**Background**

A start-up inspects utility tunnels (power, water and telecoms) for city operators. Staff now walk them. It needs a four-wheeled inspection robot, driven by radio, with two cameras on an aimable head and a laser scanner. The first units must reach pilot customers this year, then 40 a year.

**Goals**

- Carry a zoom and a thermal camera module, each up to 44 × 46 × 83 mm with its socket, 0.5 kg together. Aim them all round, and straight up and down.
- Carry a 270° scanner, 102 wide, 105 deep and 152 mm high, 1.1 kg, with M5 threads in its sides. It scans ahead, at most 250 mm above the floor.
- Drive at 3 km/h or more. Climb a 15° ramp and stay put there without power.
- Turn round in a 1.1 m aisle.
- Keep all four wheels gripping with one on a 25 mm step. Pass over 50 mm debris lying between the wheels.
- Run 4 hours at an average of 90 W, from 24 V.
- See in the dark, and clear drips from the zoom camera's view without a visit.
- Have a stop button that halts wheels and head but leaves radio and cameras live.
- Let one person change the battery with one hand tool.

**Constraints**

- At most 900 mm long, 600 wide and 700 high in any pose, and 35 kg, for two people to carry.
- Damp, dust and dripping water; 0 to 40 °C.
- Smooth flanks above the wheels, since staff squeeze past.
- Build cost near €14,000. Tooling made for this product: at most €8,000 in all.
- The maker is a small sheet-metal and machining shop. Two fitters do all the assembly.

## Design

## What the tunnel asks of the wheels

I estimate 26 kg but size the loads for 30 kg, so each wheel carries 30 × 9.81 / 4 = 74 N. A bump of 3 g gives 220 N a wheel, my structural load case.

- Ramp: 30 × 9.81 × sin 15° × 0.1 m / 4 = 1.9 N m a wheel.
- Turning on the spot on dry concrete can ask as much as the tyre grips. At a friction of 0.75 that is 0.75 × 74 N × 0.1 m = 5.5 N m. This sizes the motors.

## Five layout choices

| Choice | Taken | Weighed against | Why |
|---|---|---|---|
| Steering | Skid steering | Steered front wheels | At 35° of lock, a 436 mm wheelbase turns on a radius of 436 / tan 35° = 623 mm. That is over 1.2 m across before adding the body. |
| Wheel mounting | A sprung arm each | Fixed axles | On a 25 mm step, a stiff frame lifts a wheel off the floor. |
| Motors | At the wheels | In the hull | Two 100 mm gearmotors end to end need 200 mm; the hull is 180 inside. Sprung wheels would also need jointed shafts. |
| Scanner | Hung upside down | Upright | Its scan plane lies 113 mm from its base. Upright, the base would sit 137 mm high, and its plugs would hang to 96 mm, ahead of the wheels. |
| Head | Central column, a pod each side | Both cameras in a fork | The 42 mm square tilt motor would thicken one fork arm. The column hides it. |

## Sprung arms that hang below the hull

The belly is 166 mm high, well above the wheel centres. An 8 mm suspension plate on each flank reaches below it and carries two pivots. Each arm swings 10° up and 5° down, which moves the wheel 30 mm up and 15 mm down. A bought oil shock absorber works over 20 mm. Its spring is wound for this robot and carries 109 N at rest, and a threaded collar sets the ride height.

The tyre's middle is 103.5 mm outside the plate, so a bump bends the 15 mm pivot pin with 220 × 0.1035 = 23 N m. Over the section bored for its M8 screw, 304 mm³, that is 75 MPa. The plate passes the moment to screws 178 mm up and cross bars 206 mm up: with both wheels on a bump, 23 / 0.028 = 820 N squeezes each bar.

## Keeping wheel loads out of the gearbox

The gearmotor sits in a turned tube on the arm. Its keyed shaft only turns a separate axle, which runs in two 20 × 37 × 9 bearings. Their centres are 18 mm apart, and the tyre's middle is 18 mm inboard of the inner one. A bump puts 440 N on that one and 220 N on the other, against static ratings of a few kN. A lip seal and an O-ringed cap shut the drive.

## Aiming without brakes

Pan and tilt each have the same kind of drive: a stepper, a steel worm and a 60-tooth bronze wheel. A belt or spur stage would need a brake to hold the cameras with the power off. This worm's lead angle is 4.6°, under the 5.5° friction angle that its efficiency of 0.45 implies, so at rest it holds by itself; on rough ground that is to be tested. The bracket swings about a dowel to set the mesh.

| Axis | Needs | Has |
|---|---|---|
| Wheel | 5.5 N m | 0.16 N m × 49 × 0.85 = 6.7, rated 6.5 N m |
| Pan | 2 kg of pods at 99 mm, to 30°/s in 0.2 s: 0.05 N m, plus seal drag | 0.26 / 3 × 60 × 0.45 = 2.3 N m |
| Tilt | 0.5 kg × 9.81 × 0.04 m = 0.2 N m, plus seal drag | 2.3 N m |
| Wiper | 0.8 N × 0.043 m = 0.034 N m on dry glass | 0.1 N m |

The zoom camera's window gets the wiper, and an infrared lamp above the glass. At any tilt, the pods and wiper clear the screw heads on the lid behind the head by 6 mm.

## What €8,000 of tooling allows

A cast hull or injection-moulded covers would use up the tooling money. I fold the hull from sheet. The main tools are two forming moulds for the side covers and one extrusion die for the pod tubes; drill jigs are made in the shop.

| Pieces | Material | Process | What it asks of the shape |
|---|---|---|---|
| Hull, deck, hood, tray, hatch, column shells | 5052 aluminium, 2 and 3 mm | Laser-cut; all but the hatch bent | Inside radius equal to thickness, reliefs at bend ends |
| Side covers | ABS, 2.5 mm | Vacuum-formed | 3° draft, wide rounds |
| Suspension plates, swing arms, head foot | 6061 plate | Laser-cut, then bored or drilled | Flat, holes square to the face |
| Drive tubes, bearing housings, rims | 6061 | Turned | Round, stepped bores |
| Axles, pivot pins, pan spindle, tilt shaft | 303 stainless | Turned | Keyways or tapped ends added after |
| Head base, cheeks, bezels, pod caps | 6061 | Milled | Rounded pocket corners |
| Pod tubes | 6063 | Extruded, sawn | One constant section |
| Worms; wheels | 42CrMo4; phosphor bronze | Turned and threaded; hobbed | No throat in the wheel's teeth |
| Gaskets | Foam, silicone | Cut from sheet | Flat shapes |

I buy the gearmotors with encoder and brake, shocks, tyres, bearings, slip ring, battery, computer, drivers and sensors.

## Power that stops the motors but not the eyes

The 24 V, 20 Ah pack holds 480 Wh, which is 5.3 hours at 90 W. Switching off the whole supply would be simpler, but would blind the operator. The stop button therefore opens a two-pole contactor: one pole feeds the wheel drivers, the other the head's motors, wiper and lamp. Without power, the spring-applied wheel brakes close.

Wheel cables leave the belly through sealed plugs and loop to the arms. Head wiring passes a slip ring and the hollow pan spindle, then the tilt shaft, where it only twists. Scanner and range-sensor cables share one gland in the hood. The control board's CAN and serial leads are equally thick and start 15 mm apart, so the CAN lead is grey and the serial one orange, and the board's print has to name the colour at each socket, which it doesn't in the model yet.

The hull is sealed, so a fan stirs its air through the computer's fins and the aluminium walls shed about 40 W. I estimate the air at 13 K above the tunnel and the computer 12 K above that, still to be tested.

## Two fitters, one hull

Clinch nuts let hull screws be driven from outside, without a second hand behind the sheet. The fitters build wheel drives, tray and head aside. The order is belly and side plates, arms and wheels, nose and tail, tray, roof with head, hood, scanner, side covers, battery.

For service, the hood opens on the head's plugs, and deck and head lift off as one. The battery hatch has six M4 screws. With them out, it hangs on three studs, slides back 10 mm and comes down. The side covers slide on keyholes, with no screws in their faces.

## Check against the brief

| Target | Verdict |
|---|---|
| 900 × 600 × 700 mm | Met: 796 × 534, and 624 high at the worst tilt |
| 35 kg | 26 kg estimated, loads sized for 30; weigh the first unit. Carrying by two people is missed: the model has no grips. Before release their places, clear of scanner and flanks, and the sheet's strength there have to be worked out. Until then the robot is lifted by the wheels, which is to be tested too |
| Camera modules, aim | Met: both pods have room for 44 × 46 × 83 mm, and tilting 0.5 kg takes 0.2 of 2.3 N m; one full turn of pan, 90° up and down; straight down, they see mostly the robot's own roof |
| Scanner, plane up to 250 mm | Met: about 209 mm |
| 3 km/h | Met by ratings: 98 rpm on 200 mm tyres, 3.7 km/h |
| Climb 15° | Met by calculation: 1.9 of 6.5 N m |
| Hold on 15° | To be tested with the bought brake |
| 1.1 m aisle | Met: sweeps 915 mm about its middle |
| 25 mm step | Met by travel: 30 mm up, 15 mm down |
| 50 mm debris | Met: 58 mm under the arms |
| 4 hours at 90 W, 24 V | Met by calculation with a new pack: 5.3 hours. The 4 hours take 75% of its charge, so an aged pack is to be tested at 0 °C |
| Darkness, drips | Lamp and wiper fitted; to be tested |
| Stop button | Wheels, head, radio and cameras: met by the circuit; test on every unit. In the dark the zoom camera stays live but sees nothing until the lamp has its new supply (see below) |
| Battery, one tool | Met: one 2.5 mm key |
| Water, dust, 0 to 40 °C | To be tested |
| Smooth flanks | Met with the head turned square to one side, missed if the stop button has halted it in another place. The aerial stands upright, 69 mm inside the right cover's widest face; leaning out at 27° above level, it would reach 27 mm past it. The parked wiper reaches 17 mm past the right cover, or 44 mm with the head turned, and the turned pods themselves reach 17 mm past the covers. So the radio control needs a key for letting staff pass, still to be designed, which stops the wheels and turns the head square: pods and wiper then reach 110 mm from the middle, the covers 150. Meanwhile the cameras don't look ahead, so the wheels stay stopped until the operator releases the key's hold. A head already halted by the stop button stays as it is. That miss is open: pods and wiper have to come within 150 mm of the pan axis, or the buyer has to say whether staff may release the button and have the head turned first |
| €14,000; €8,000 tooling | Not costed; both sums have to be made from suppliers' prices before release. Folded hull, formed covers and bought drives serve it |
| First units this year, then 40 a year | Not shown: delivery times and the two fitters' hours have to be worked out |

Trade-offs, some still open:

- The brakes have no hand release, so a dead robot is hauled or lifted by its tail eye. Once it has grips, two people lift it by those and the eye only hauls.
- The pan drive has no slip clutch, so a knock on the head reaches the worm teeth. How hard a knock they stand must be calculated before release.
- The thermal window has no wiper.
- The stop button also puts out the lamp, so in the dark only the thermal picture remains. This can't stay: the lamp has to move to the cameras' 12 V supply.

design.py (build123d, millimetres) builds the pieces and their assembly, and ends with product, the parts list, where each made piece names the folder of its shop programs. Its other words: bodies: what moves as one, the first standing still; joins: how the copies of a body hold; joints: a tree, each at 0 in the pose drawn; flexible: thin and springy; stops: copies that meet at the end of a range; loops: pins that close a linkage; couples: gears, screws, belts and cables; rolls: how it runs on the floor; springs: their two ends; cables: drawn only; order: each copy with the way it comes from, and how far; show: about six seconds of the product at work; along: threaded on before the wire is fixed; bends: pressed aside as the other moves; yearly: how many are made in a year; spec: the ratings, loads, sizes and flows of such a product; drives: what moves each axis; tools: tool points with their payload. Part 1 of 4:

FILE: design.py
"""Wheeled utility tunnel inspection robot: four sprung hub drives, a pan-tilt head with two camera pods, a laser scanner on the nose."""

import functools
import math

from build123d import *


# ---- Body. The robot drives toward -y; +x is its left.
THIN, THICK = 2, 3  # sheet
FLANK = 92  # outside of the side plates
NOSE, TAIL = -336, 300  # outside of the end plates
BELLY, DECK = 166, 350
CREASE, HOOD_SLOPE = -66, 9  # the hood falls from here to the nose
RAMP_START, RAMP_SLOPE = 243, 19  # the belly rises to both ends
DECK_HALF, HOOD_TIP_HALF, TONGUE_HALF = 112, 95, 64
NOSE_FOOT, NOSE_TAB, NOSE_LEDGE = 193, 24, 40  # the ledge shows for NOSE_TAB beside the hood's tongue
SEAM, HOOD_LIP = 8, 11  # the hood begins so far down the slope, and hangs so far over the nose
FOAM, FOAM_GAP = 3, 2  # gaskets and pads of closed-cell foam are squeezed by a third
SEAM_TAPE, EDGE_SEAL = 15, 3.5  # the foam under the seam, and beside the bridge
LIP, SCREW_LINE = 22, 79  # flanges, and the screws along them
DECK_SCREWS_Y = (110, 199, 288)  # the last goes into the tail's ledge
HOOD_SCREWS = (24, 132, 240)  # down the slope from the crease: into the bridge, the side plate and the nose
NOSE_SCREWS_Z, TAIL_SCREWS_Z = (236, 267), (230, 285)
SILL_SCREWS_X, SILL_RISE = (-76, -54, 54, 76), 12  # end plates to the belly
BELLY_SCREWS_Y, BELLY_SCREW_Z = (-226, 226), 178
BRIDGE_Y, BRIDGE_LEG, BRIDGE_LIP = (-47, 84), 26, 32  # its lip runs so far down the slope, under the seam
BRIDGE_SCREWS_Y, BRIDGE_SCREW_Z, BRIDGE_DECK_SCREW = (-34, 60), 331, (72, -41)
HEAD_WELL = 80  # hole for the pan bearings
EAR_BEND, EAR_SENSOR = 12, (94, 15)  # across, and down from the nose plate's foot
EAR = [(50, 2), (97, 2), (113, 9, 2), (102, 30, 2), (50, 5)]
HOOD_GLAND = 152  # down the slope
SCANNER_CABLE, SENSOR_CABLE = 5.5, 4.5
GLAND_HOLES = {SCANNER_CABLE: (3.3, 2.9), SENSOR_CABLE: (2.8, -3.2)}  # a pair for each size in the gland's seal
STOP_BUTTON, MAIN_SWITCH, CHARGE_SOCKET = (0, 312), (44, 312), (40, 232)  # on the tail
SWITCH_BARREL, SWITCH_DEEP = 16, 47  # behind the tail's face
AERIAL, AERIAL_RISE, AERIAL_L = (-76, 325), 90, 112

# ---- Side covers
COVER_WALL, COVER_GAP = 2.5, 0.3
BULGE, SCOOP, SKIRT = 150, 101, 198  # widest face, floor of the wheel arches, lower edge
COVER_DRAFT, COVER_RIM = 3, 15
COVER_PLAN = [(106, -370), (BULGE, -95, 500), (BULGE, 190, 500), (138, 340)]
ARCH_Y, ARCH_TOP, ARCH_LEAN, ARCH_FLARE = (-163, 168), 236, 24, 40
POSTS, HOOKS, COVER_PIN = [(-45, 302), (110, 302)], [(-230, 219), (215, 219)], (30, 280)  # studs behind the bulge and behind the arches
STUD_D, STUD_NECK, STUD_HEAD, STUD_GRIP, KEYHOLE = 18, 8, 12, 2.3, 10  # the cover slides forward by KEYHOLE to lock
STUD_FLANGE, KEYHOLE_PLAY = (40, 2), 0.25  # the flange presses a foam washer over the keyhole
COVER_STOP = (70, 104)  # across

# ---- Running gear. Widths are measured from the middle of the robot.
WHEELBASE, TYRE_R = 436, 100
PIVOT, SHOCK_TOP, SHOCK_FOOT = (45, 124), (92, 190), (282, 122)  # from the middle, and high
HUB = (WHEELBASE / 2, TYRE_R)
DROOP, BUMP = -5, 10  # of the arms
KEEL_T = 8
KEEL = [(-124, 215, 8), (-124, 186, 8), (-60, 107, 16), (60, 107, 16), (124, 186, 8), (124, 215, 8)]
KEEL_WINDOWS = [((-76, 76), (189, 207)), ((-23, 23), (119, 164))]
CROSS_BAR, CROSS_BAR_D = (114, 206), 12  # they strut the suspension plates against each other
KEEL_SCREWS = [(y, BELLY_SCREW_Z) for y in (-70, 70, 0)] + [(s * CROSS_BAR[0], CROSS_BAR[1]) for s in (-1, 1)]
ARM_X, ARM_T, ARM_EYE = 124, 10, 22  # 8 clear of the tyre
PIVOT_D, PIVOT_FLANGE, PIVOT_SCREW, PIVOT_GROOVE = 15, (30, 3), 8, (14.3, 1.1)  # the groove is DIN 471
BUSH_OD, BUSH_L, BUSH_FLANGE, PIVOT_WASHER = 17, 12, (23, 1), (21, 1)
PIVOT_SEAT = 4  # the depth of the plate's seat for the pin's spigot
SLEEVE_X, SLEEVE_L, SLEEVE_SEAT, SLEEVE_FLANGE, SLEEVE_PCD = FLANK + KEEL_T + PIVOT_FLANGE[1] + BUSH_FLANGE[1] + 0.1, 36, 23, (42, 4), 33
SHOCK_X, SPRING_SEATS, SPRING_OD, SPRING_WIRE, SPRING_COILS, SPRING_FREE = 112, (75, 175), 20, 2.8, 11, 110
EYE_PIN, EYE_W, PIN_COLLAR = 10, 9.8, (14, 7)
BUMP_STOP = (13, 11)  # on the rod, inside the spring
TUBE_X, TUBE_OD, TUBE_ID = 98, 56, 44
TUBE_FLANGE, TUBE_PCD, CAP_D, CAP_PCD, CAP_T, CAP_SPIGOT = 82, 72, 58, 50, 4, 5
CAP_GROOVE = (41.6, 5.5, 2.15)  # bottom, start and width: squeezes a 1.5 cord by a fifth
GEARBOX_X, GEARBOX_PILOT, GEARBOX_PCD, GEARMOTOR_L = 204, 25, 35, 100
GEARBOX_L, MOTOR_L = 48, 36  # two stages, and the flat motor with its encoder; the rest is the brake
HOUSING_X, HOUSING_FLANGE, HOUSING_PCD, HOUSING_PILOT, FLANGE_T = 214, 64, 56, 46, 6
WHEEL_BEARINGS_X, WHEEL_SEAL_X = (217, 235), 245.5
AXLE_X, AXLE_FLANGE, AXLE_PILOT, WHEEL_PCD = 213, 49, 18, 40
AXLE_BORE, AXLE_KEYWAY, AXLE_HOLLOW, PLUG_LAND, COUNTERBORE = (10.02, 22), (3, 6.4), 14, 6, 7.5  # the broach runs out into the hollow
DISC_X, DISC_D, RING_ID = 261, 144, 110
RIM_W, RIM_OD, RIM_ID, RIM_PCD, RIM_SCREWS = 115, 128, 114, 121, 8
BEAD_W, BEAD_H, BEAD_STRETCH, BEAD_SQUEEZE, RIM_LIP, RIM_WELL = 10, 5, 1, 1.2, (132, 2), 117  # each bead is clamped between a lip of the rim and a disc
LUGS, LUG_W, LUG_SWEEP, TYRE_WALL = 12, 12, 26, 3
CARCASS = [(RIM_OD / 2 + BEAD_H, RIM_W / 2), (73, RIM_W / 2, 4), (80, 61, 6), (91.5, 59, 9), (96, 0, 400)]  # radius, half width
TREAD = [(82, 61.5), (96, 61, 7), (TYRE_R + 0.8, 0, 330)]
BEARING_6904, BEARING_6906, BEARING_F686 = (20, 37, 9), (30, 47, 9), (6, 13, 5)  # ISO 15: bore, outside, width
PRESS, SEAT, JOURNAL = 0.02, 0.01, 0.01  # pins' holes and bearing seats (M7) are so much under the size, journals (k6) over
KEY, KEY_DEPTH, KEYWAY_DEPTH, KEY_L = 4, 2.5, 1.8, 10  # DIN 6885 A
DOWEL, DOWEL_L, LEAD_IN = 3, 8, 0.5  # ISO 2338; the chamfer of a milled seat

# ---- Inside the body
BATTERY, STRAP_X, STRAP_W, STRAP_SCREW_Y = (136, 160, 75), 42, 20, 94
HATCH_OPENING, HATCH_RIM, HATCH_SCREWS = ((-70, 70), (-106, 116)), (14, 8), (78, 90)  # the gasket's width at the sides and at the ends
HATCH_STUDS, HATCH_EAR, HATCH_DROP = [(-62, -121), (62, -121), (0, 141)], 22, 2  # unscrewed, the hatch sinks by HATCH_DROP onto their heads; it fits one way only
FUSE_AT, PACK_SOCKET_Z = (0, -95), 52  # on the hatch, under the pack's power socket
DRIVE_SOCKETS, DRIVE_PLUG_L = (34, 150), 42  # in the belly, one for each wheel drive
DRIVER_Y = 200
TRAY_Z, TRAY_HALF, TRAY_Y, TRAY_POSTS = 253, 64, (-247, 218), (54, 160)  # 136 over its flanges: it lifts out between the side plates' ledges
TRAY_GROMMETS, GROMMET_HOLE, GROMMET_BORE = [(-42, -93), (0, -93)], 20, 15  # for the drive rail, and for the battery's leads
TRAY_WINDOWS = [((-46, 46), (-236, -176)), ((-46, 46), (66, 140)), ((-8, 12), (-26, 52)), ((6, 52), (172, 208)), ((-40, 40), (152, 165))]
UNITS = {  # middle, body, pitch of the screws across and along. All that the head plugs into lies under the hood.
    "Motor driver": ((0, DRIVER_Y), (96, 64, 26), (108, 44)),
    "Fuse holder": (FUSE_AT, (40, 20, 20), (50, 0)),
    "Converter 12 V": ((-31, -130), (44, 44, 20), (52, 0)),
    "Ethernet switch": ((31, -130), (44, 48, 22), (52, 0)),
    "Contactor": ((-33, -60), (38, 32, 40), (48, 0)),
    "Converter 5 V": ((31, -54), (44, 44, 20), (52, 0)),
    "Bus bar": ((-36, -4), (32, 60, 16), (42, 0)),
    "Inertial unit": ((38, 30), (28, 30, 14), (38, 0)),
    "Computer": ((0, 103), (104, 90, 44), (114, 64)),
    "Radio": ((-31, 192), (44, 48, 22), (52, 0)),
}
ON_TRAY = list(UNITS)[2:]
FAN, FAN_PITCH, GUARD_T, COMPUTER_FINS = (50, 15), 40, 1.5, 14  # it blows down into the computer's fins
CONTROL_BOARD, CONTROL_BOARD_AT = (120, 78), (0, -206)
HEAD_BOARD, HEAD_BOARD_AT = (124, 62), (0, 152)  # behind the pan axis
BOARD_T, BOARD_CORNER, BOARD_INSET, BOARD_POST = 1.6, 3, 5, 12
CONTROL_PLUGS = {"supply": (-44, 31), "contactor": (-29, 31), "stop": (-13, 31), "head": (6, 31), "drivers": (27, 31), "computer": (42, 31), "right": (-24, -32), "left": (24, -32)}
HEAD_PLUGS = {"supply": (-43, 25), "slip ring": (-18, 25), "encoder": (6, 25), "tilt motor": (27, 25), "pan motor": (43, 25)}

# ---- Scanner
SCANNER_Y, SCANNER_TOP, SCANNER_W, SCANNER_BACK, SCANNER_FRONT = -405, 322, 102, 53, 52
SCANNER_BASE, SCANNER_BODY, SCANNER_H = 12, 88, 152  # down from its top
SOCKETS_X, SOCKETS_Y, PLUG_H = (-25.5, -8.5, 8.5, 25.5), -380, 38
SCANNER_SCREWS_Y, SCANNER_SCREW_Z, BRACKET_SCREWS_X = (-379, -414), 258, 30
BRACKET_HOLES = [(-389, 258), (-416, 270)]  # spare, in each cheek
CHEEK = [(NOSE, 243), (-400, 243, 4), (-410, 245, 6), (-429, 245, 9), (-429, 278, 9), (-412, 278, 6), (-406, 273, 4), (NOSE, 273)]

# ---- Head
PAN_Y, PAN, TILT, TILT_Z = 10, -30, 24, 520
FOOT_T, FOOT_HALF, STUD_PITCH = 5, 63, 106
DRUM_R, DRUM_H, BOX_H, BASE_WALL = 58, 47, 45, 2.5
SEAL_BOSS, SPINDLE_HOLE, SHAFT_HOLE = (46, 7), 32, 30
BOX_HALF, BOX_Y, NECK_HALF, MOTOR_BAY_Y = 73, (80, 196), 43, 62  # behind the pan axis
BASE_SCREWS = [(0, -51), (-51, 0), (51, 0), (-66, 87), (-66, 189), (66, 189), (66, 69)]
BASE_DOWELS, GREASE_PORT = [(-51, 12), (51, -12)], 10  # the port looks at the pan worm
BOX_OPENING, BOX_REBATE, BOX_GASKET_T = ((-64, 64), (98, 186), 10), (3.5, 1), 1.5  # over the head board
HEAD_CABLE_HOLE = ((-24, 98), 24)
CARTRIDGE_PILOT, CARTRIDGE_OD, CARTRIDGE_FLANGE, CARTRIDGE_PCD, CARTRIDGE_L, SLIP_RING_PCD = 54, 60, 76, 66, 42, 53.5
PAN_BEARINGS_Z = (-39, -11)  # from the top of the foot
SPINDLE_Z, SPINDLE_BORE, SPINDLE_HOLLOW, SPINDLE_PCD = (-43, 53), 15, (20, 40), 23
MODULE, TEETH, WORM_PITCH_D, WORM_L, BACKLASH = 0.8, 60, 10, 20, 0.03  # 0.08 degrees of play
HELIX = math.degrees(math.asin(MODULE / WORM_PITCH_D))
LEAD = math.pi * MODULE / math.cos(math.radians(HELIX))
PAN_WHEEL, TILT_WHEEL = (30.04, 38), (20.04, 32)  # bore and hub
WORM_CENTRES, WORM_H, GEAR_W, GEAR_HUB = 29.08, 21.5, 8, 8.5
WORM_LUGS, WORM_ENDS, MOTOR_FACE, COUPLING = (17, 24), (-29, 47), 72, (37, 62)  # along the worm
WORM_FLAT, BRACKET_BASE, LUG_TOP = 2.5, 9, 30.5
CLIP_T, CLIP_GROOVE_D, CLIP_GROOVE_W = 0.7, 5, 0.76  # the worm's DIN 6799 clips, in grooves 0.74 to 0.79 wide
WORM_SCREWS, SET_SCREWS = (-32, 32, 58), (42, 55)
WORM_DOWEL, MESH_HOLE, MESH_RECESS = 45, 5, (9, 2.5)  # the bracket swings about its dowel to set the mesh, and to take up wear
NEMA_SIDE, NEMA_L, NEMA_PITCH, NEMA_PILOT = 42.3, 34, 31, 22  # NEMA 17
READER_R, READER_PITCH, READER_H, ENCODER_OD = 31, 16, 10, 38
COLUMN_W, COLUMN_D, COLUMN_Z = 100, 106, (406, 588)
CHEEK_X, CHEEK_T, CHEEK_BOSS, CHEEK_BOSS_R, FLOOR_T, FLOOR_RECESS = 42, 6, 8, 21.5, 7, (30.05, 2)
CHEEK_WEB, CHEEK_REBATE, FLOOR_PLAY, FLOOR_DOWEL_Y = 1.5, 1, 0.03, 15  # each cheek stands on the floor with a shoulder
FLOOR_SCREWS_Y, LID_SCREWS_Y, SHELL_SCREWS_Y, SHELL_SCREWS_Z = (-30, 0, 30), (-30, 30), 42, (425, 572)
SHAFT_HALF, SHAFT_BORE, SHAFT_MIDDLE, POD_KEY_X, CABLE_SLOT = 67, 12, 24, 61, (24, 10)
TILT_RANGE, STOP_R, STOP_X, STOP_PIN, STOP_POST = 90, 26, 18, 6, 8
STOP_ANGLE = TILT_RANGE + 3 + math.degrees(math.asin((STOP_PIN + STOP_POST) / 2 / STOP_R))  # the pin meets a post 3 degrees past the range
POD_X, POD_W, POD_D, POD_HALF, POD_WALL, POD_PAD = 99, 82, 92, 92, 2.5, 7
BEZEL_T, CAP_DEPTH, SPIGOT, GASKET_T, GASKET_GAP = 8, 12, 4, 2, 1.6
POD_HUB_D, POD_HUB_T, POD_HUB_BORE, POD_PILOT, POD_PCD = 48, 7.5, 20.04, 28, 38
POD_NECK = 7  # runs in the cheek's seal, so that the keyway opens inside the column
TIE_RODS, SLED_SCREWS, CAMERA_SCREWS = [(29, -22), (-29, 22)], [(-21, 21), (21, 21)], [(-15, -26), (15, -26), (-15, -48), (15, -48)]
SLED_DROP = 23
GLASS_D, GERMANIUM_D, BEZEL_RING_D, WINDOW_T = 58, 32, 62, 3
GLASS_BORE, GERMANIUM_BORE, GERMANIUM_DEPTH, THERMAL_WALL, CAP_ROUND, WINDOW_PLAY = 52, 28, 4.5, 6, 6, 0.2
LAMP_R, LAMP_W, LAMP_ARC = 37.5, 8, 68
LAMP_HOLE, LAMP_STEM, WIPER_HOLE, WIPER_BORE, WIPER_GLAND = 4.2, 16, 3.2, 3.02, (4.6, 2)
WIPER_DROP, WIPER_L, WIPER_SWEEP, WIPER_SCREWS = 36, 68, 125, 9
WIPER_HUB, WIPER_LIFT, WIPER_T, BLADE_L, BLADE_W, BLADE_LIP, CARRIER_T = 14, 2, 6, 50, 7, 3, 3  # the hub stands clear of the motor's screws
LEAF_T, LEAF_W, LEAF_R, LEAF_SLOPE, LEAF_FREE, LEAF_SCREWS = 0.4, 5, 2, 5, 4, 8  # bent LEAF_FREE degrees further than it sits
PARK_PIN, PARK_R = 1.5, 4.9  # under the hub: it meets the head of a motor screw at each end of the stroke
POD_PLUG, POD_PLUG_Z = (10, 4.5, 8), -58  # it passes through the tilt shaft

PITCH = {1.6: 0.35, 3: 0.5, 4: 0.7, 5: 0.8, 6: 1, 8: 1.25, 10: 1.5, 12: 1.5}  # ISO 261; M12 is the fine thread of a cable gland
TAP_DRILL = {1.6: 1.25, 3: 2.5, 4: 3.3, 5: 4.2, 6: 5, 8: 6.8, 10: 8.5, 12: 10.5}  # ISO 2306
CLEAR = {1.6: 1.8, 3: 3.4, 4: 4.5, 5: 5.5, 6: 6.6, 8: 9}  # ISO 273 medium
TILT_SEAL, PAN_SEAL, WHEEL_SEAL = (26, 34, 4), (30, 40, 5), (25, 40, 7)  # shaft, outside, width; the wheel's is DIN 3760
CLINCH_HOLE = {3: 4.2, 4: 5.4, 5: 6.4}
X, Y, Z = Vector(1, 0, 0), Vector(0, 1, 0), Vector(0, 0, 1)
UP, DOWN = (Align.CENTER, Align.CENTER, Align.MIN), (Align.CENTER, Align.CENTER, Align.MAX)
BOTH = (-1, 1)


# ================================================================ modelling aids
def sin(angle):
    return math.sin(math.radians(angle))


def cos(angle):
    return math.cos(math.radians(angle))


def tan(angle):
    return math.tan(math.radians(angle))


def spot(point, normal=Z, x=None):
    """A place on a face, with z along the face's normal."""
    return Plane(origin=point, z_dir=normal, x_dir=x).location


def circle_of(pcd, count, z=0, start=45):
    return [Location((pcd / 2 * cos(start + k * 360 / count), pcd / 2 * sin(start + k * 360 / count), z)) for k in range(count)]


def under(places, depth=0):
    """The same places, seen from the far side of a wall."""
    return [p * Location((0, 0, -depth), (180, 0, 0)) for p in places]


def outline(points):
    """A polygon; a third number rounds that corner."""
    area = sum(p[0] * q[1] - p[1] * q[0] for p, q in zip(points, points[1:] + points[:1]))
    with BuildSketch() as sketch:
        Polygon(*[p[:2] for p in (points if area > 0 else points[::-1])], align=None)
        for p in points:
            if len(p) > 2:
                fillet(sketch.vertices().sort_by_distance((p[0], p[1], 0))[0], p[2])
    return sketch.sketch


def pad(sketch, plane, amount, mode=Mode.ADD):
    """Extrudes a sketch from a plane, or from that height."""
    plane = plane if isinstance(plane, Plane) else Plane.XY.offset(plane)
    extrude(plane * sketch, amount, dir=plane.z_dir, mode=mode)


def turn(profile, mode=Mode.ADD):
    """Revolves (diameter, z) points about Z; a third number chamfers that corner."""
    corners, points = [Vector(p[0] / 2, p[1]) for p in profile], []
    for k, p in enumerate(profile):
        here, sides = corners[k], (corners[k - 1], corners[(k + 1) % len(corners)])
        points += [here + (q - here).normalized() * p[2] for q in sides] if len(p) > 2 else [here]
    revolve(Plane.XZ * outline([(p.X, p.Y) for p in points]), Axis.Z, mode=mode)


def block(x, y, z, mode=Mode.ADD):
    with Locations((min(x), min(y), min(z))):
        Box(*(abs(b - a) for a, b in (x, y, z)), align=Align.MIN, mode=mode)


def drill(places, d, depth):
    with Locations(*places):
        Cylinder(d / 2, depth, align=DOWN, mode=Mode.SUBTRACT)


def tap(places, d, depth):
    """A blind tapped hole; the tap drill goes two pitches further."""
    drill(places, TAP_DRILL[d], depth + 2 * PITCH[d])
    drill(places, d, depth)


def countersink(places, d, depth):
    """For ISO 10642 heads."""
    drill(places, CLEAR[d], depth)
    with Locations(*places):
        Cone(d / 2, 1.12 * d, 0.62 * d, align=DOWN, mode=Mode.SUBTRACT)


def ream(places, d, depth):
    """A blind hole for a dowel; the drill goes 1 further."""
    drill(places, round(d - 0.2, 1), depth + 1)
    drill(places, d, depth)


def lead_in(places, d, size=LEAD_IN):
    with Locations(*places):
        Cone(d / 2, d / 2 + size, size, align=DOWN, mode=Mode.SUBTRACT)


def keyhole(at, way):
    """For a stud whose neck lies at that point; its head passes KEYHOLE further that way."""
    entry = Vector(at) + way * KEYHOLE
    with BuildSketch(mode=Mode.PRIVATE) as hole:
        SlotCenterPoint((Vector(at) + entry) / 2, at, STUD_NECK + 2 * KEYHOLE_PLAY)
        with Locations(entry):
            Circle(STUD_HEAD / 2 + 2 * KEYHOLE_PLAY)
    return hole.sketch


def fold(a, b, out, up, leg, t, angle=90):
    """Bends a flange along a to b, the outside corner, with an inner radius of t and a relief at each end. Gives the plane of its outer face: x along the bend, y along the leg."""
    a, b, back = Vector(a), Vector(b), 2 * t * tan(angle / 2)
    if (b - a).dot(out.cross(up)) < 0:
        a, b = b, a
    along, width = (b - a).normalized(), (b - a).length
    section = Plane(origin=a - out * back, x_dir=out, z_dir=along)
    pad(outline([(0, 0), (back + t, 0), (back + t, t), (0, t)]), section.offset(-t), width + 2 * t, Mode.SUBTRACT)
    arc = lambda r: [(r * sin(angle * f), 2 * t - r * cos(angle * f)) for f in (0, 0.5, 1)]
    tip = lambda r: (arc(r)[2][0] + (leg - back) * cos(angle), arc(r)[2][1] + (leg - back) * sin(angle))
    with BuildSketch(mode=Mode.PRIVATE) as flange:
        with BuildLine():
            ThreePointArc(*arc(2 * t))
            Polyline(arc(2 * t)[2], tip(2 * t), tip(t), arc(t)[2])
            ThreePointArc(*arc(t)[::-1])
            Line(arc(t)[0], arc(2 * t)[0])
        make_face()
    pad(flange.sketch, section, width)
    return Plane(origin=b, x_dir=-along, z_dir=out * sin(angle) - up * cos(angle))


def key_slot(place, length):
    """A keyseat in a shaft; the place lies on the shaft's surface, with x along it."""
    with BuildSketch(mode=Mode.PRIVATE) as slot:
        SlotOverall(length - PRESS, KEY - PRESS)
    pad(slot.sketch, Plane(place).offset(-KEY_DEPTH), KEY, Mode.SUBTRACT)


def hexagon(flats):
    with BuildSketch(mode=Mode.PRIVATE) as sketch:
        RegularPolygon(flats / 2, 6, major_radius=False)
    return sketch.sketch


def rectangle(x, y, r):
    return outline([(x[0], y[0], r), (x[1], y[0], r), (x[1], y[1], r), (x[0], y[1], r)])


def board_holes(size, at=(0, 0), z=0):
    return [Location((at[0] + i * (size[0] / 2 - BOARD_INSET), at[1] + j * (size[1] / 2 - BOARD_INSET), z)) for i in BOTH for j in BOTH]


# ================================================================ where the body's screws stand
HOOD = Plane(origin=(0, CREASE, DECK - THIN), x_dir=X, z_dir=(0, -sin(HOOD_SLOPE), cos(HOOD_SLOPE)))  # its underside
HOOD_L = (CREASE - NOSE) / cos(HOOD_SLOPE)
LEDGE, LEDGE_Z = HOOD.offset(-FOAM_GAP), DECK - THIN - FOAM_GAP  # what the roof's gaskets lie on, under the hood and under the deck
HATCH_TOP = BELLY - FOAM_GAP
ENDS = {-1: NOSE + THICK, 1: TAIL - THIN}  # inner faces
SILL = {s: BELLY + (abs(y) - RAMP_START) * tan(RAMP_SLOPE) for s, y in ENDS.items()}
FLOOR, TRAY_TOP, FOOT_TOP = BELLY + THIN, TRAY_Z + THIN, DECK + FOOT_T


def ledge_at(y):
    return DECK - THIN - (CREASE - y) * tan(HOOD_SLOPE) - FOAM_GAP / cos(HOOD_SLOPE)


def on_tail(at):
    return spot((at[0], TAIL, at[1]), Y, X)


def unit_screws(name, z, turned=False):
    (x, y), _, (across, along) = UNITS[name]
    return [Location((x + i * across / 2, (-y if turned else y) + j * along / 2, z)) for i in BOTH for j in (BOTH if along else (0,))]


deck_screws = {s: [Location((s * SCREW_LINE, y, DECK)) for y in DECK_SCREWS_Y] for s in BOTH}
deck_bridge_screws = [Location((s * BRIDGE_DECK_SCREW[0], BRIDGE_DECK_SCREW[1], DECK)) for s in BOTH]
hood_screws = {s: [HOOD.location * Location((s * SCREW_LINE, -k, THIN)) for k in HOOD_SCREWS] for s in BOTH}
nose_screws = {s: [spot((s * SCREW_LINE, NOSE, z), -Y) for z in NOSE_SCREWS_Z] for s in BOTH}
tail_screws = {s: [on_tail((s * SCREW_LINE, z)) for z in TAIL_SCREWS_Z] for s in BOTH}
nose_sill_screws = [spot((x, NOSE, SILL[-1] + SILL_RISE), -Y) for x in SILL_SCREWS_X]
tail_sill_screws = [on_tail((x, SILL[1] + SILL_RISE)) for x in SILL_SCREWS_X[1:3]]
belly_screws = {s: [spot((s * FLANK, y, BELLY_SCREW_Z), X * s) for y in BELLY_SCREWS_Y] for s in BOTH}
bridge_screws = {s: [spot((s * FLANK, y, BRIDGE_SCREW_Z), X * s) for y in BRIDGE_SCREWS_Y] for s in BOTH}
keel_screws = {s: [spot((s * (FLANK + KEEL_T), y, z), X * s) for y, z in KEEL_SCREWS] for s in BOTH}
hatch_screws = under([Location((i * HATCH_SCREWS[0], j * HATCH_SCREWS[1], HATCH_TOP)) for i in BOTH for j in (-1, 0, 1)], THIN)
hatch_studs = under([Location((*p, BELLY)) for p in HATCH_STUDS])
strap_screws = [Location((i * STRAP_X, j * STRAP_SCREW_Y, HATCH_TOP + THIN)) for i in BOTH for j in BOTH]
driver_screws = unit_screws("Motor driver", FLOOR + THIN, True) + unit_screws("Motor driver", FLOOR + THIN)
fuse_screws = unit_screws("Fuse holder", HATCH_TOP + THIN)
tray_screws = [p for name in ON_TRAY for p in unit_screws(name, TRAY_TOP + THIN)]
fan_screws = [Location((i * FAN_PITCH / 2, j * FAN_PITCH / 2, 0)) for i in BOTH for j in BOTH]
tray_posts = [Location((i * TRAY_POSTS[0], j * TRAY_POSTS[1], FLOOR)) for i in BOTH for j in BOTH]
drive_sockets = under([Location((i * DRIVE_SOCKETS[0], j * DRIVE_SOCKETS[1], BELLY)) for j in BOTH for i in BOTH])
tray_grommets = [Location((*p, TRAY_TOP)) for p in TRAY_GROMMETS]
tow_eye = on_tail((0, SILL[1] + SILL_RISE))
studs = [Location((i * STUD_PITCH / 2, j * STUD_PITCH / 2, 0)) for i in BOTH for j in BOTH]  # about the pan axis
bracket_screws = [spot((s * BRACKET_SCREWS_X, NOSE - THICK, SCANNER_SCREW_Z), -Y) for s in BOTH]
scanner_screws = [spot((s * (SCANNER_W / 2 + THICK), y, SCANNER_SCREW_Z), X * s) for s in BOTH for y in SCANNER_SCREWS_Y]
hood_gland = HOOD.location * Location((0, -HOOD_GLAND, THIN))
EAR_FACE = Plane(origin=(0, NOSE + THICK, NOSE_FOOT), x_dir=X, z_dir=(0, cos(EAR_BEND), -sin(EAR_BEND)))  # their back; y runs down
ear_sensors = under([EAR_FACE.location * Location((s * EAR_SENSOR[0], EAR_SENSOR[1], 0)) for s in BOTH], THICK)


def sunk(places, depth):
    return [p * Location((0, 0, -depth)) for p in places]


# ================================================================ body
def make_side_plate_left():
    front, rear = ENDS[-1], ENDS[1]
    slope = lambda down: LEDGE.from_local_coords((FLANK, -down, 0))
    with BuildPart() as plate:
        corners = [(-RAMP_START, BELLY), (RAMP_START, BELLY), (rear, SILL[1]), (rear, LEDGE_Z), (CREASE + FOAM_GAP * tan(HOOD_SLOPE / 2), LEDGE_Z), (front, ledge_at(front)), (front, SILL[-1])]
        pad(outline(corners), Plane.YZ.offset(FLANK), -THIN)
        fold((FLANK, BRIDGE_Y[1] + 1, LEDGE_Z), (FLANK, TAIL - LIP - 0.5, LEDGE_Z), Z, -X, LIP, THIN)
        fold(slope(BRIDGE_LIP + 1.5), slope(HOOD_L - NOSE_LEDGE - 0.5), HOOD.z_dir, -X, LIP, THIN)
        fold((FLANK, front, NOSE_SCREWS_Z[0] - 12), (FLANK, front, NOSE_SCREWS_Z[1] + 12), -Y, -X, LIP, THIN)
        fold((FLANK, rear, TAIL_SCREWS_Z[0] - 15), (FLANK, rear, TAIL_SCREWS_Z[1] + 15), Y, -X, LIP, THIN)
        drill(sunk(deck_screws[1][:2] + hood_screws[1][1:2], THIN + FOAM_GAP) + sunk(tail_screws[1], THIN) + sunk(nose_screws[1], THICK), CLINCH_HOLE[4], THIN)
        drill(belly_screws[1] + bridge_screws[1], CLEAR[4], THIN)
        drill(sunk(keel_screws[1], KEEL_T), CLEAR[5], THIN)
        with BuildSketch(Plane.YZ.offset(FLANK)):
            for at in POSTS + HOOKS:
                add(keyhole(at, X))
            SlotCenterPoint((COVER_PIN[0] + KEYHOLE / 2, COVER_PIN[1]), COVER_PIN, STUD_NECK + 2 * KEYHOLE_PLAY)  # ends the cover's slide where the heads pass
        extrude(amount=-THIN, mode=Mode.SUBTRACT)
        drill([spot((FLANK, s * SHOCK_TOP[0], SHOCK_TOP[1]), X) for s in BOTH], CLEAR[6], THIN)
    return plate.part


def make_side_plate_right():
    with BuildPart() as plate:
        add(mirror(make_side_plate_left(), Plane.YZ, mode=Mode.PRIVATE))
    return plate.part


def make_belly_pan():
    inner = FLANK - THIN
    half = inner - 2 * THIN
    with BuildPart() as pan:
        block((-half, half), (-RAMP_START, RAMP_START), (BELLY, FLOOR))
        for s in BOTH:
            fold((s * inner, 5 - RAMP_START, BELLY), (s * inner, RAMP_START - 5, BELLY), X * s, Z, LIP - 2, THIN)
            length = (abs(ENDS[s]) - RAMP_START) / cos(RAMP_SLOPE)
            ramp = fold((-half, s * RAMP_START, BELLY), (half, s * RAMP_START, BELLY), Y * s, Z, length, THIN, RAMP_SLOPE)
            fold((-half, ENDS[s], SILL[s]), (half, ENDS[s], SILL[s]), ramp.y_dir, -ramp.z_dir, LIP - 2, THIN, 90 - RAMP_SLOPE)
            pad(rectangle((-3.7, 2 * half + 3.7), (3, length - 5), 1), ramp, -THIN)
            drill(sunk(belly_screws[s], THIN), CLINCH_HOLE[4], THIN)
            drill(sunk(keel_screws[s][:3], KEEL_T + THIN), CLINCH_HOLE[5], THIN)
        drill(sunk(nose_sill_screws, THICK) + sunk(tail_sill_screws, THIN) + sunk(hatch_screws, THIN + FOAM_GAP) + hatch_studs, CLINCH_HOLE[4], THIN)
        drill(sunk([tow_eye], THIN), CLEAR[6], THIN)
        drill(sunk(driver_screws, THIN), CLINCH_HOLE[3], THIN)
        drill(tray_posts, CLEAR[4], THIN)
        drill(drive_sockets, 16.2, THIN)
        pad(rectangle(*HATCH_OPENING, 6), BELLY, THIN, Mode.SUBTRACT)
    return pan.part


def hatch_rim():
    return [(low - rim, high + rim) for (low, high), rim in zip(HATCH_OPENING, HATCH_RIM)]


def make_battery_hatch():
    """It carries the pack and its fuse. With its screws out it hangs on three studs; slid back by KEYHOLE, it comes down through the belly."""
    with BuildPart() as hatch:
        with BuildSketch(Plane.XY.offset(HATCH_TOP)):
            add(rectangle(*hatch_rim(), 8))
            for x, y in HATCH_STUDS:
                SlotCenterPoint((x, y / 2), (x, y - KEYHOLE if y < 0 else y), HATCH_EAR)
            for at in HATCH_STUDS:
                add(keyhole(at, -Y), mode=Mode.SUBTRACT)
        extrude(amount=-THIN)
        drill(hatch_screws, CLEAR[4], THIN)
        drill(sunk(strap_screws, THIN), CLINCH_HOLE[4], THIN)
        drill(sunk(fuse_screws, THIN), CLINCH_HOLE[3], THIN)
    return hatch.part


def make_hatch_gasket():
    with BuildPart() as gasket:
        pad(rectangle(*hatch_rim(), 8), BELLY, -FOAM)
        pad(rectangle(*HATCH_OPENING, 6), BELLY, -FOAM, Mode.SUBTRACT)
        drill(hatch_screws, CLEAR[4], THIN + FOAM)
    return gasket.part


HATCH_STUD_L = FOAM_GAP + THIN + HATCH_DROP + 2


def make_hatch_stud():
    """Its collar stands on the belly, at z = 0, and limits the gasket's squeeze."""
    head = HATCH_STUD_L - 2
    with BuildPart() as stud:
        turn([(4.2, 0), (STUD_HEAD, 0, 0.3), (STUD_HEAD, FOAM_GAP), (STUD_NECK, FOAM_GAP), (STUD_NECK, head), (STUD_HEAD, head), (STUD_HEAD, HATCH_STUD_L, 0.8), (4.2, HATCH_STUD_L)])
    return stud.part


def make_cross_bar():
    half = FLANK - THIN
    with BuildPart() as bar:
        turn([(0, -half), (CROSS_BAR_D, -half, 0.5), (CROSS_BAR_D, half, 0.5), (0, half)])
        tap([Location((0, 0, half)), *under([Location()], half)], 5, 10)
    return bar.part


def make_nose_plate():
    top, inner = ledge_at(NOSE), FLANK - THIN - 0.2
    with BuildPart() as plate:
        block((-FLANK, FLANK), (NOSE, NOSE + THICK), (NOSE_FOOT, top))
        fold((-inner, NOSE, top), (inner, NOSE, top), Z, Y, NOSE_LEDGE, THICK, 90 - HOOD_SLOPE)
        for s in BOTH:
            fold((s * EAR[0][0], NOSE + THICK, NOSE_FOOT), (s * FLANK, NOSE + THICK, NOSE_FOOT), -Z, -Y, 4, THICK, EAR_BEND)
            pad(outline([(s * p[0], *p[1:]) for p in EAR]), EAR_FACE, -THICK)
            drill(sunk(hood_screws[s][2:], THIN + FOAM_GAP), CLINCH_HOLE[4], THICK)
        drill(nose_screws[-1] + nose_screws[1] + nose_sill_screws, CLEAR[4], THICK)
        drill(sunk(bracket_screws, THICK), CLINCH_HOLE[5], THICK)
        drill(ear_sensors, 12.3, THICK)
    return plate.part


def make_tail_plate():
    inner = FLANK - THIN - 0.2
    with BuildPart() as plate:
        block((-FLANK, FLANK), (TAIL - THIN, TAIL), (SILL[1], LEDGE_Z))
        fold((-inner, TAIL, LEDGE_Z), (inner, TAIL, LEDGE_Z), Z, -Y, LIP, THIN)
        drill(sunk(deck_screws[-1][2:] + deck_screws[1][2:], THIN + FOAM_GAP), CLINCH_HOLE[4], THIN)
        drill([tow_eye], CLEAR[6], THIN)
        drill(tail_screws[-1] + tail_screws[1] + tail_sill_screws, CLEAR[4], THIN)
        for at in (STOP_BUTTON, MAIN_SWITCH):  # IEC 60947-5-1: a 22.3 hole with a 3.2 notch
            drill([on_tail(at)], 22.3, THIN)
            pad(rectangle((-1.6, 1.6), (9, 13), 0.2), Plane(on_tail(at)), -THIN, Mode.SUBTRACT)
        drill([on_tail(CHARGE_SOCKET)], 16.2, THIN)  # GX16
        drill([on_tail(AERIAL)], 6.5, THIN)  # SMA bulkhead
    return plate.part


def make_head_bridge():
    """It carries the head, and its front lip backs the seam between deck and hood."""
    inner, lip, top, knee = FLANK - THIN, FLANK - EDGE_SEAL - 0.1, DECK - THIN, FOAM_GAP / sin(HOOD_SLOPE)
    axis = Location((0, PAN_Y, top))
    with BuildPart() as bridge:
        block((-inner, inner), BRIDGE_Y, (top - THICK, top))
        block((-lip, lip), (CREASE + knee, BRIDGE_Y[0]), (top - THICK, top))
        fold((-lip, CREASE + knee, top), (lip, CREASE + knee, top), -Y, -Z, BRIDGE_LIP + knee * cos(HOOD_SLOPE), THICK, HOOD_SLOPE)
        for s in BOTH:
            fold((s * inner, BRIDGE_Y[0], top), (s * inner, BRIDGE_Y[1], top), X * s, -Z, BRIDGE_LEG, THICK)
            drill(sunk(hood_screws[s][:1], THIN + FOAM_GAP), CLINCH_HOLE[4], THICK)
        drill(sunk(bridge_screws[-1] + bridge_screws[1] + deck_bridge_screws, THIN), CLINCH_HOLE[4], THICK)
        drill([axis], HEAD_WELL, THICK)
        drill([axis * p for p in studs], 6, THICK)
    return bridge.part


def make_deck():
    axis = Location((0, PAN_Y, DECK))
    with BuildPart() as deck:
        knee = CREASE - THIN * tan(HOOD_SLOPE / 2)
        pad(outline([(-DECK_HALF, knee), (DECK_HALF, knee), (DECK_HALF, TAIL, 24), (-DECK_HALF, TAIL, 24)]), DECK, -THIN)
        fold((-DECK_HALF, knee, DECK), (DECK_HALF, knee, DECK), -Y, -Z, SEAM - 0.5, THIN, HOOD_SLOPE)
        drill(deck_screws[-1] + deck_screws[1] + deck_bridge_screws, CLEAR[4], THIN)
        drill([axis * p for p in studs], CLEAR[6], THIN)
        drill([axis], HEAD_WELL, THIN)
        drill([axis * Location(HEAD_CABLE_HOLE[0])], HEAD_CABLE_HOLE[1], THIN)
    return deck.part


def make_deck_gasket():
    """It lies on the ledges of the side plates and the tail, and beside the bridge on the side plates' edges."""
    narrow, wide = FLANK - EDGE_SEAL, FLANK - LIP
    half = [(FLANK, TAIL), (FLANK, CREASE + 0.5), (narrow, CREASE + 0.5), (narrow, BRIDGE_Y[1] + 0.5), (wide, BRIDGE_Y[1] + 0.5), (wide, TAIL - LIP, 6)]
    with BuildPart() as gasket:
        pad(outline(half + [(-p[0], *p[1:]) for p in half[::-1]]), DECK - THIN, -FOAM)
        drill(deck_screws[-1] + deck_screws[1], CLEAR[4], THIN + FOAM)
    return gasket.part


def in_hood(places):
    return [HOOD.location.inverse() * p for p in places]


def make_hood():
    shoulder, tip = HOOD_L - NOSE_TAB - 1, HOOD_L + (THIN + 0.3 - THIN * sin(HOOD_SLOPE)) / cos(HOOD_SLOPE)
    half = [(DECK_HALF, -SEAM, 2), (HOOD_TIP_HALF, -shoulder, 2), (TONGUE_HALF, -shoulder, 1), (TONGUE_HALF, -tip)]
    with BuildPart() as hood:
        pad(outline(half + [(-p[0], *p[1:]) for p in half[::-1]]), 0, THIN)
        fold((-TONGUE_HALF, -tip, THIN), (TONGUE_HALF, -tip, THIN), -Y, -Z, HOOD_LIP, THIN, 90 - HOOD_SLOPE)
        drill(in_hood(hood_screws[-1] + hood_screws[1]), CLEAR[4], THIN)
        drill(in_hood([hood_gland]), 20.3, THIN)
    return hood.part


def make_hood_gasket():
    """A frame under the hood: it bears on the ledges of side plates and nose, and on the bridge's lip."""
    with BuildPart() as gasket:
        pad(rectangle((-FLANK, FLANK), (NOSE_TAB + 1 - HOOD_L, -SEAM_TAPE), 1), 0, -FOAM)
        pad(rectangle((LIP - FLANK, FLANK - LIP), (NOSE_LEDGE - HOOD_L, -BRIDGE_LIP), 6), 0, -FOAM, Mode.SUBTRACT)
        drill(in_hood(hood_screws[-1] + hood_screws[1]), CLEAR[4], THIN + FOAM)
    return gasket.part


def creases(part, wanted):
    """The sharp edges among those wanted."""
    def sharp(edge):
        a, b = [f.normal_at(edge @ 0.5) for f in part.faces() if any(edge.is_same(e) for e in f.edges())]
        return a.dot(b) < 0.999
    return [e for e in part.edges() if wanted(e) and sharp(e)]


def grown(sketch, amount):
    return offset(sketch, amount, kind=Kind.INTERSECTION, mode=Mode.PRIVATE) if amount else sketch


@functools.cache
def cover_shape(wall=0):
    """The outside of the left cover, or what lies one wall inside it. It runs on behind the rim and below the skirt."""
    root, low, grow = FLANK - 22, SKIRT - 40, 22 * tan(COVER_DRAFT)
    top, front, rear = DECK - THIN - COVER_GAP + grow, NOSE + 1 - grow, TAIL - COVER_GAP + grow
    side = grown(outline([(front, low), (rear, low), (rear, top, 24), (CREASE, top, 150), (front, top - (CREASE - front) * tan(HOOD_SLOPE), 34)]), -wall)
    plan = grown(outline([(root - 5, COVER_PLAN[0][1]), *COVER_PLAN, (root - 5, COVER_PLAN[-1][1])]), -wall)
    arches = [grown(outline([(y - s * (SKIRT - 100) * tan(ARCH_LEAN), 100), (s * 450, 100), (s * 450, ARCH_TOP), (y + s * (ARCH_TOP - SKIRT) * tan(ARCH_LEAN), ARCH_TOP, 40)]),
                    wall * tan(45 - ARCH_FLARE / 2)) for s, y in zip(BOTH, ARCH_Y)]
    with BuildPart() as shape:
        extrude(Plane.YZ.offset(root) * side, BULGE + 5 - root, dir=X, taper=COVER_DRAFT)
        pad(plan, low - 5, DECK, Mode.INTERSECT)
        for floor in arches:
            with BuildPart(mode=Mode.SUBTRACT) as arch:
                extrude(Plane.YZ.offset(SCOOP - wall) * floor, 60, dir=X, taper=-ARCH_FLARE)
                fillet(arch.faces().sort_by(Axis.X)[0].edges(), 12 + wall)
        fillet(creases(shape.part, lambda e: front + 12 < e.center().Y < TAIL - 12 and low + 5 < e.center().Z < 290), 20 - wall)
        fillet(creases(shape.part, lambda e: e.center().Z > low + 5 and e.center().X > root + 1), COVER_RIM - wall)
    return shape.part


def make_side_cover_left():
    with BuildPart() as cover:
        add(cover_shape())
        add(cover_shape(COVER_WALL), mode=Mode.SUBTRACT)
        block((FLANK + COVER_GAP, BULGE + 5), (NOSE - 10, TAIL + 10), (SKIRT, DECK), Mode.INTERSECT)
    return cover.part


def make_side_cover_right():
    with BuildPart() as cover:
        add(mirror(make_side_cover_left(), Plane.YZ, mode=Mode.PRIVATE))
    return cover.part


def cover_stud(face, head_d=STUD_HEAD):
    """Reaches from the flank, at z = 0, to the inside of the cover's face that lies so far out."""
    length, end, (flange, thick) = face - COVER_WALL - FLANK, -STUD_GRIP - 3, STUD_FLANGE
    head = [(STUD_NECK, -STUD_GRIP), (head_d, -STUD_GRIP), (head_d, end, 1)] if head_d else [(STUD_NECK, end, 1)]
    with BuildPart() as stud:
        turn([(0, length), (STUD_D, length, 0.5), (STUD_D, FOAM_GAP + thick), (flange, FOAM_GAP + thick), (flange, FOAM_GAP), (STUD_D, FOAM_GAP), (STUD_D, 0), (STUD_NECK, 0), *head, (0, end)])
    return stud.part


def make_cover_post():
    return cover_stud(BULGE)


def make_cover_hook():
    return cover_stud(SCOOP)


def make_cover_pin():
    return cover_stud(BULGE, head_d=None)


def make_keyhole_washer():
    return make_ring(STUD_D, STUD_FLANGE[0], FOAM)


def make_cover_stop():
    """Lies under two of the tail's screws and keeps a cover from sliding back out of its keyholes. The origin is midway between them."""
    half = (TAIL_SCREWS_Z[1] - TAIL_SCREWS_Z[0]) / 2
    with BuildPart() as strip:
        pad(rectangle([x - SCREW_LINE for x in COVER_STOP], (-half - 8, half + 8), 5), 0, THIN)
        drill([Location((0, s * half, THIN)) for s in BOTH], CLEAR[4], THIN)
    return strip.part


def make_battery_strap():
    length, height = BATTERY[1], BATTERY[2] + FOAM_GAP
    half, top = length / 2 + 2 * THIN, height + THIN
    with BuildPart() as strap:
        block((-STRAP_W / 2, STRAP_W / 2), (-half, half), (height, top))
        for s in BOTH:
            fold((-STRAP_W / 2, s * half, top), (STRAP_W / 2, s * half, top), Y * s, -Z, top, THIN)
            fold((-STRAP_W / 2, s * (half - THIN), 0), (STRAP_W / 2, s * (half - THIN), 0), -Z, Y * s, LIP - 2, THIN)
        drill([Location((0, s * STRAP_SCREW_Y, THIN)) for s in BOTH], CLEAR[4], THIN)
    return strap.part


def make_electronics_tray():
    half = TRAY_HALF + 2 * THIN
    with BuildPart() as tray:
        block((-TRAY_HALF, TRAY_HALF), TRAY_Y, (TRAY_Z, TRAY_TOP))
        for s in BOTH:
            fold((s * half, TRAY_Y[0], TRAY_TOP), (s * half, TRAY_Y[1], TRAY_TOP), X * s, -Z, 12, THIN)
        drill(sunk(tray_screws, THIN) + board_holes(CONTROL_BOARD, CONTROL_BOARD_AT, TRAY_TOP), CLINCH_HOLE[3], THIN)
        drill(sunk(tray_posts, FLOOR - TRAY_TOP), CLEAR[4], THIN)
        drill(tray_grommets, GROMMET_HOLE, THIN)
        for x, y in TRAY_WINDOWS:
            pad(rectangle(x, y, 6), TRAY_Z, THIN, Mode.SUBTRACT)
    return tray.part


def make_scanner_bracket():
    half, z = SCANNER_W / 2 + THICK, (CHEEK[0][1], CHEEK[-1][1])
    with BuildPart() as bracket:
        block((-half, half), (NOSE - THICK, NOSE), z)
        for s in BOTH:
            fold((s * half, NOSE, z[0]), (s * half, NOSE, z[1]), X * s, -Y, 12, THICK)
            pad(outline([(min(p[0], NOSE - 10), *p[1:]) for p in CHEEK]), Plane.YZ.offset(s * half), -s * THICK)
        drill(bracket_screws + scanner_screws, CLEAR[5], THICK)
        drill([spot((s * half, y, high), X * s) for s in BOTH for y, high in BRACKET_HOLES], 3, THICK)
    return bracket.part


def make_board(size):
    with BuildPart() as board:
        pad(rectangle((-size[0] / 2, size[0] / 2), (-size[1] / 2, size[1] / 2), BOARD_CORNER), 0, BOARD_T)
        drill(board_holes(size, z=BOARD_T), 3.2, BOARD_T)
    return board.part


def make_control_board():
    return make_board(CONTROL_BOARD)


def make_head_board():
    return make_board(HEAD_BOARD)


# ================================================================ running gear
def swung(point, angle):
    """Where a point of a swing arm lies when the arm has risen by that angle."""
    y, z = point[0] - PIVOT[0], point[1] - PIVOT[1]
    return PIVOT[0] + y * cos(angle) - z * sin(angle), PIVOT[1] + y * sin(angle) + z * cos(angle)


def shock_length(angle=0):
    return math.dist(SHOCK_TOP, swung(SHOCK_FOOT, angle))

def make_suspension_plate():
    with BuildPart() as plate:
        pad(outline(KEEL), 0, KEEL_T)
        drill([Location((*p, KEEL_T)) for p in KEEL_SCREWS], CLEAR[5], KEEL_T)
        seats = [Location((s * PIVOT[0], PIVOT[1], KEEL_T)) for s in BOTH]
        drill(seats, CLEAR[PIVOT_SCREW], KEEL_T)
        drill(seats, PIVOT_D, PIVOT_SEAT)
        lead_in(seats, PIVOT_D)
        drill([Location((s * SHOCK_TOP[0], SHOCK_TOP[1], KEEL_T)) for s in BOTH], 6, KEEL_T)
        for y, z in KEEL_WINDOWS:
            pad(rectangle(y, z, 8), 0, KEEL_T, Mode.SUBTRACT)
    return plate.part


def make_swing_arm():
    """Flat, with its holes right through, so that it serves all four corners. The origin is the wheel's axis."""
    pivot, foot = [Vector(p[0] - HUB[0], p[1] - HUB[1]) for p in (PIVOT, SHOCK_FOOT)]
    with BuildPart() as arm:
        with BuildSketch() as shape:
            Circle(TUBE_FLANGE / 2 + 1)
            with Locations(pivot):
                Circle(ARM_EYE)
            with Locations(foot):
                Circle(9)
            SlotCenterPoint(pivot / 2, pivot, 28)
            SlotCenterPoint(foot / 2, foot, 17)
            fillet([v for v in shape.vertices() if abs(Vector(v).length - TUBE_FLANGE / 2 - 1) < 0.01 and abs(v.Y) > 0.01], 20)
            SlotCenterPoint(pivot * 0.55, pivot * 0.78, 12, mode=Mode.SUBTRACT)
        extrude(amount=ARM_T / 2, both=True)
        top = Location((0, 0, ARM_T / 2))
        drill([top], TUBE_OD, ARM_T)
        drill(circle_of(TUBE_PCD, 4, ARM_T / 2), 4, ARM_T)
        drill([top * Location(pivot)], SLEEVE_SEAT, ARM_T)
        drill([top * Location(pivot) * p for p in circle_of(SLEEVE_PCD, 4)], 4, ARM_T)
        drill([top * Location(foot)], 6, ARM_T)
    return arm.part


def make_pivot_sleeve():
    """Its flange is screwed to the arm's inner face."""
    shoulder, (flange, thick), pilot = ARM_X - SLEEVE_X, SLEEVE_FLANGE, SLEEVE_SEAT - 0.04
    with BuildPart() as sleeve:
        turn([(BUSH_OD, 0, 0.4), (BUSH_FLANGE[0], 0, 0.3), (BUSH_FLANGE[0], shoulder - thick), (flange, shoulder - thick, 0.5), (flange, shoulder, 0.5), (pilot, shoulder), (pilot, SLEEVE_L, 0.6), (BUSH_OD, SLEEVE_L, 0.4)])
        drill(circle_of(SLEEVE_PCD, 4, shoulder), CLEAR[4], thick)
    return sleeve.part


PIVOT_CLIP = SLEEVE_X + SLEEVE_L + BUSH_FLANGE[1] + PIVOT_WASHER[1] + 0.1  # leaves the arm 0.2 of end float


def make_pivot_pin():
    """z = 0 bears on the suspension plate. Its spigot lies in the plate's seat, and a screw from inside draws the flange tight:
    a bump of 220 N bends it with 23 N m, which asks 4.9 kN of the M8's 12, and 75 MPa of the journal."""
    (flange, thick), (groove, width), clip = PIVOT_FLANGE, PIVOT_GROOVE, PIVOT_CLIP - FLANK - KEEL_T
    spigot, journal, start, end = PIVOT_D - 0.02, PIVOT_D - 0.01, 0.5 - PIVOT_SEAT, clip + width + 2
    with BuildPart() as pin:
        turn([(0, start), (spigot, start, 0.5), (spigot, 0), (flange, 0, 0.3), (flange, thick, 0.3), (journal, thick), (journal, clip), (groove, clip), (groove, clip + width), (journal, clip + width), (journal, end, 0.6), (0, end)])
        tap(under([Location()], -start), PIVOT_SCREW, 17)
    return pin.part


def make_motor_tube():
    """z = 0 is the face that bears on the arm."""
    end, wall, face = [x - ARM_X - ARM_T for x in (TUBE_X, GEARBOX_X, HOUSING_X)]
    with BuildPart() as tube:
        turn([(TUBE_ID, end, 0.6), (TUBE_OD - 0.05, end, 0.4), (TUBE_OD - 0.05, 0), (TUBE_FLANGE, 0, 0.5), (TUBE_FLANGE, FLANGE_T, 0.5), (TUBE_ID + 5, FLANGE_T),
              (TUBE_ID + 5, face - 9), (HOUSING_FLANGE, face - 9), (HOUSING_FLANGE, face, 0.5), (HOUSING_PILOT, face, 0.4), (HOUSING_PILOT, face - 2),
              (GEARBOX_PILOT + 0.05, face - 2), (GEARBOX_PILOT + 0.05, wall, 0.4), (TUBE_ID, wall)])
        drill(circle_of(TUBE_PCD, 4, FLANGE_T), CLEAR[4], FLANGE_T)
        drill(circle_of(GEARBOX_PCD, 4, face - 2), CLEAR[4], face - 2 - wall)
        drill(circle_of(GEARBOX_PCD, 4, face - 2), COUNTERBORE, 4.4)
        drill(circle_of(HOUSING_PCD, 6, face, 0), 3, 9)
        tap(under(circle_of(CAP_PCD, 4, end)), 3, 8)
    return tube.part


def make_motor_cap():
    spigot, end, (groove, start, width) = TUBE_ID - 0.1, CAP_T + CAP_SPIGOT, CAP_GROOVE
    with BuildPart() as cap:
        turn([(12, 0), (CAP_D, 0, 0.5), (CAP_D, CAP_T), (spigot, CAP_T), (spigot, start), (groove, start), (groove, start + width), (spigot, start + width), (spigot, end, 0.4), (12, end)])
        drill(circle_of(CAP_PCD, 4, CAP_T), CLEAR[3], CAP_T)
    return cap.part


def make_bearing_housing():
    seat, width = BEARING_6904[1] - SEAT, BEARING_6904[2]
    inner, outer, seal = [x - HOUSING_X for x in (*WHEEL_BEARINGS_X, WHEEL_SEAL_X)]
    with BuildPart() as housing:
        turn([(seat, -1.8, 0.5), (HOUSING_PILOT - 0.05, -1.8, 0.4), (HOUSING_PILOT - 0.05, 0), (HOUSING_FLANGE, 0, 0.5), (HOUSING_FLANGE, FLANGE_T, 0.5), (46, FLANGE_T),
              (46, seal + WHEEL_SEAL[2] + 0.4, 0.5), (WHEEL_SEAL[1], seal + WHEEL_SEAL[2] + 0.4, 0.6), (WHEEL_SEAL[1], seal), (seat, seal, 0.4), (seat, outer), (33, outer), (33, inner + width), (seat, inner + width)])
        drill(circle_of(HOUSING_PCD, 6, FLANGE_T, 0), CLEAR[3], FLANGE_T)
    return housing.part


def make_wheel_spacer():
    """Between the inner rings, as long as the land between the outer ones."""
    return make_ring(BEARING_6904[0] + 0.1, BEARING_6904[0] + 5, WHEEL_BEARINGS_X[1] - WHEEL_BEARINGS_X[0] - BEARING_6904[2])


def make_axle():
    """z = 0 is the face that the wheel is screwed to."""
    end, clip, shoulder = [x - DISC_X for x in (AXLE_X, WHEEL_BEARINGS_X[0], WHEEL_BEARINGS_X[1] + BEARING_6904[2])]
    journal, (bore, depth), (key, key_top) = BEARING_6904[0] + JOURNAL, AXLE_BORE, AXLE_KEYWAY
    with BuildPart() as axle:
        turn([(AXLE_HOLLOW, THICK, 0.3), (AXLE_PILOT, THICK, 0.5), (AXLE_PILOT, 0), (AXLE_FLANGE, 0, 0.5), (AXLE_FLANGE, -7, 0.5), (25, -7), (25, shoulder, 0.8), (journal, shoulder),
              (journal, clip), (19, clip), (19, clip - 1.3), (journal, clip - 1.3), (journal, end, 0.8), (bore, end, 0.4), (bore, end + depth), (AXLE_HOLLOW, end + depth)])
        block((0, key_top), (-key / 2, key / 2), (end, end + depth), Mode.SUBTRACT)  # DIN 6885 keyway
        drill(circle_of(WHEEL_PCD, 4), 5, 7)
    return axle.part


def make_axle_plug():
    """It shuts the hollow against water. Pressed home on the step, at z = 0, it lies flush with the pilot."""
    length, tight, clear = DISC_X + THICK - AXLE_X - AXLE_BORE[1], AXLE_HOLLOW + 2 * PRESS, AXLE_HOLLOW - 0.2
    with BuildPart() as plug:
        turn([(0, 0), (clear, 0, 0.5), (clear, length - PLUG_LAND - 1), (tight, length - PLUG_LAND), (tight, length), (0, length)])
    return plug.part


def make_rim():
    lip, thick = RIM_LIP
    end = lambda z: [(RIM_ID, z(0), 0.5), (RIM_OD, z(0), 0.8), (RIM_OD, z(BEAD_W)), (lip, z(BEAD_W)), (lip, z(BEAD_W + thick)), (RIM_WELL, z(BEAD_W + thick))]
    with BuildPart() as rim:
        turn(end(lambda z: z) + end(lambda z: RIM_W - z)[::-1])
        tap(circle_of(RIM_PCD, RIM_SCREWS, RIM_W, 22.5) + under(circle_of(RIM_PCD, RIM_SCREWS, 0, 22.5)), 3, 8)
    return rim.part


def make_outer_disc():
    with BuildPart() as disc:
        turn([(AXLE_PILOT + 0.2, 0), (DISC_D, 0), (DISC_D, THICK), (AXLE_PILOT + 0.2, THICK)])
        drill(circle_of(RIM_PCD, RIM_SCREWS, THICK, 22.5), CLEAR[3], THICK)
        drill(circle_of(WHEEL_PCD, 4, THICK), CLEAR[5], THICK)
    return disc.part


def make_inner_ring():
    with BuildPart() as ring:
        turn([(RING_ID, 0), (DISC_D, 0), (DISC_D, THIN), (RING_ID, THIN)])
        drill(circle_of(RIM_PCD, RIM_SCREWS, THIN, 22.5), CLEAR[3], THIN)
    return ring.part


def tyre_section(half, inset=0):
    """A closed section from one half's (radius, half width, corner) points, that much further in."""
    half = [(p[0] - (inset if p[0] > 85 else 0), p[1] - inset if p[1] else 0, *p[2:]) for p in half]
    return Plane.XZ * outline(half + [(p[0], -p[1], *p[2:]) for p in half[-2::-1]])
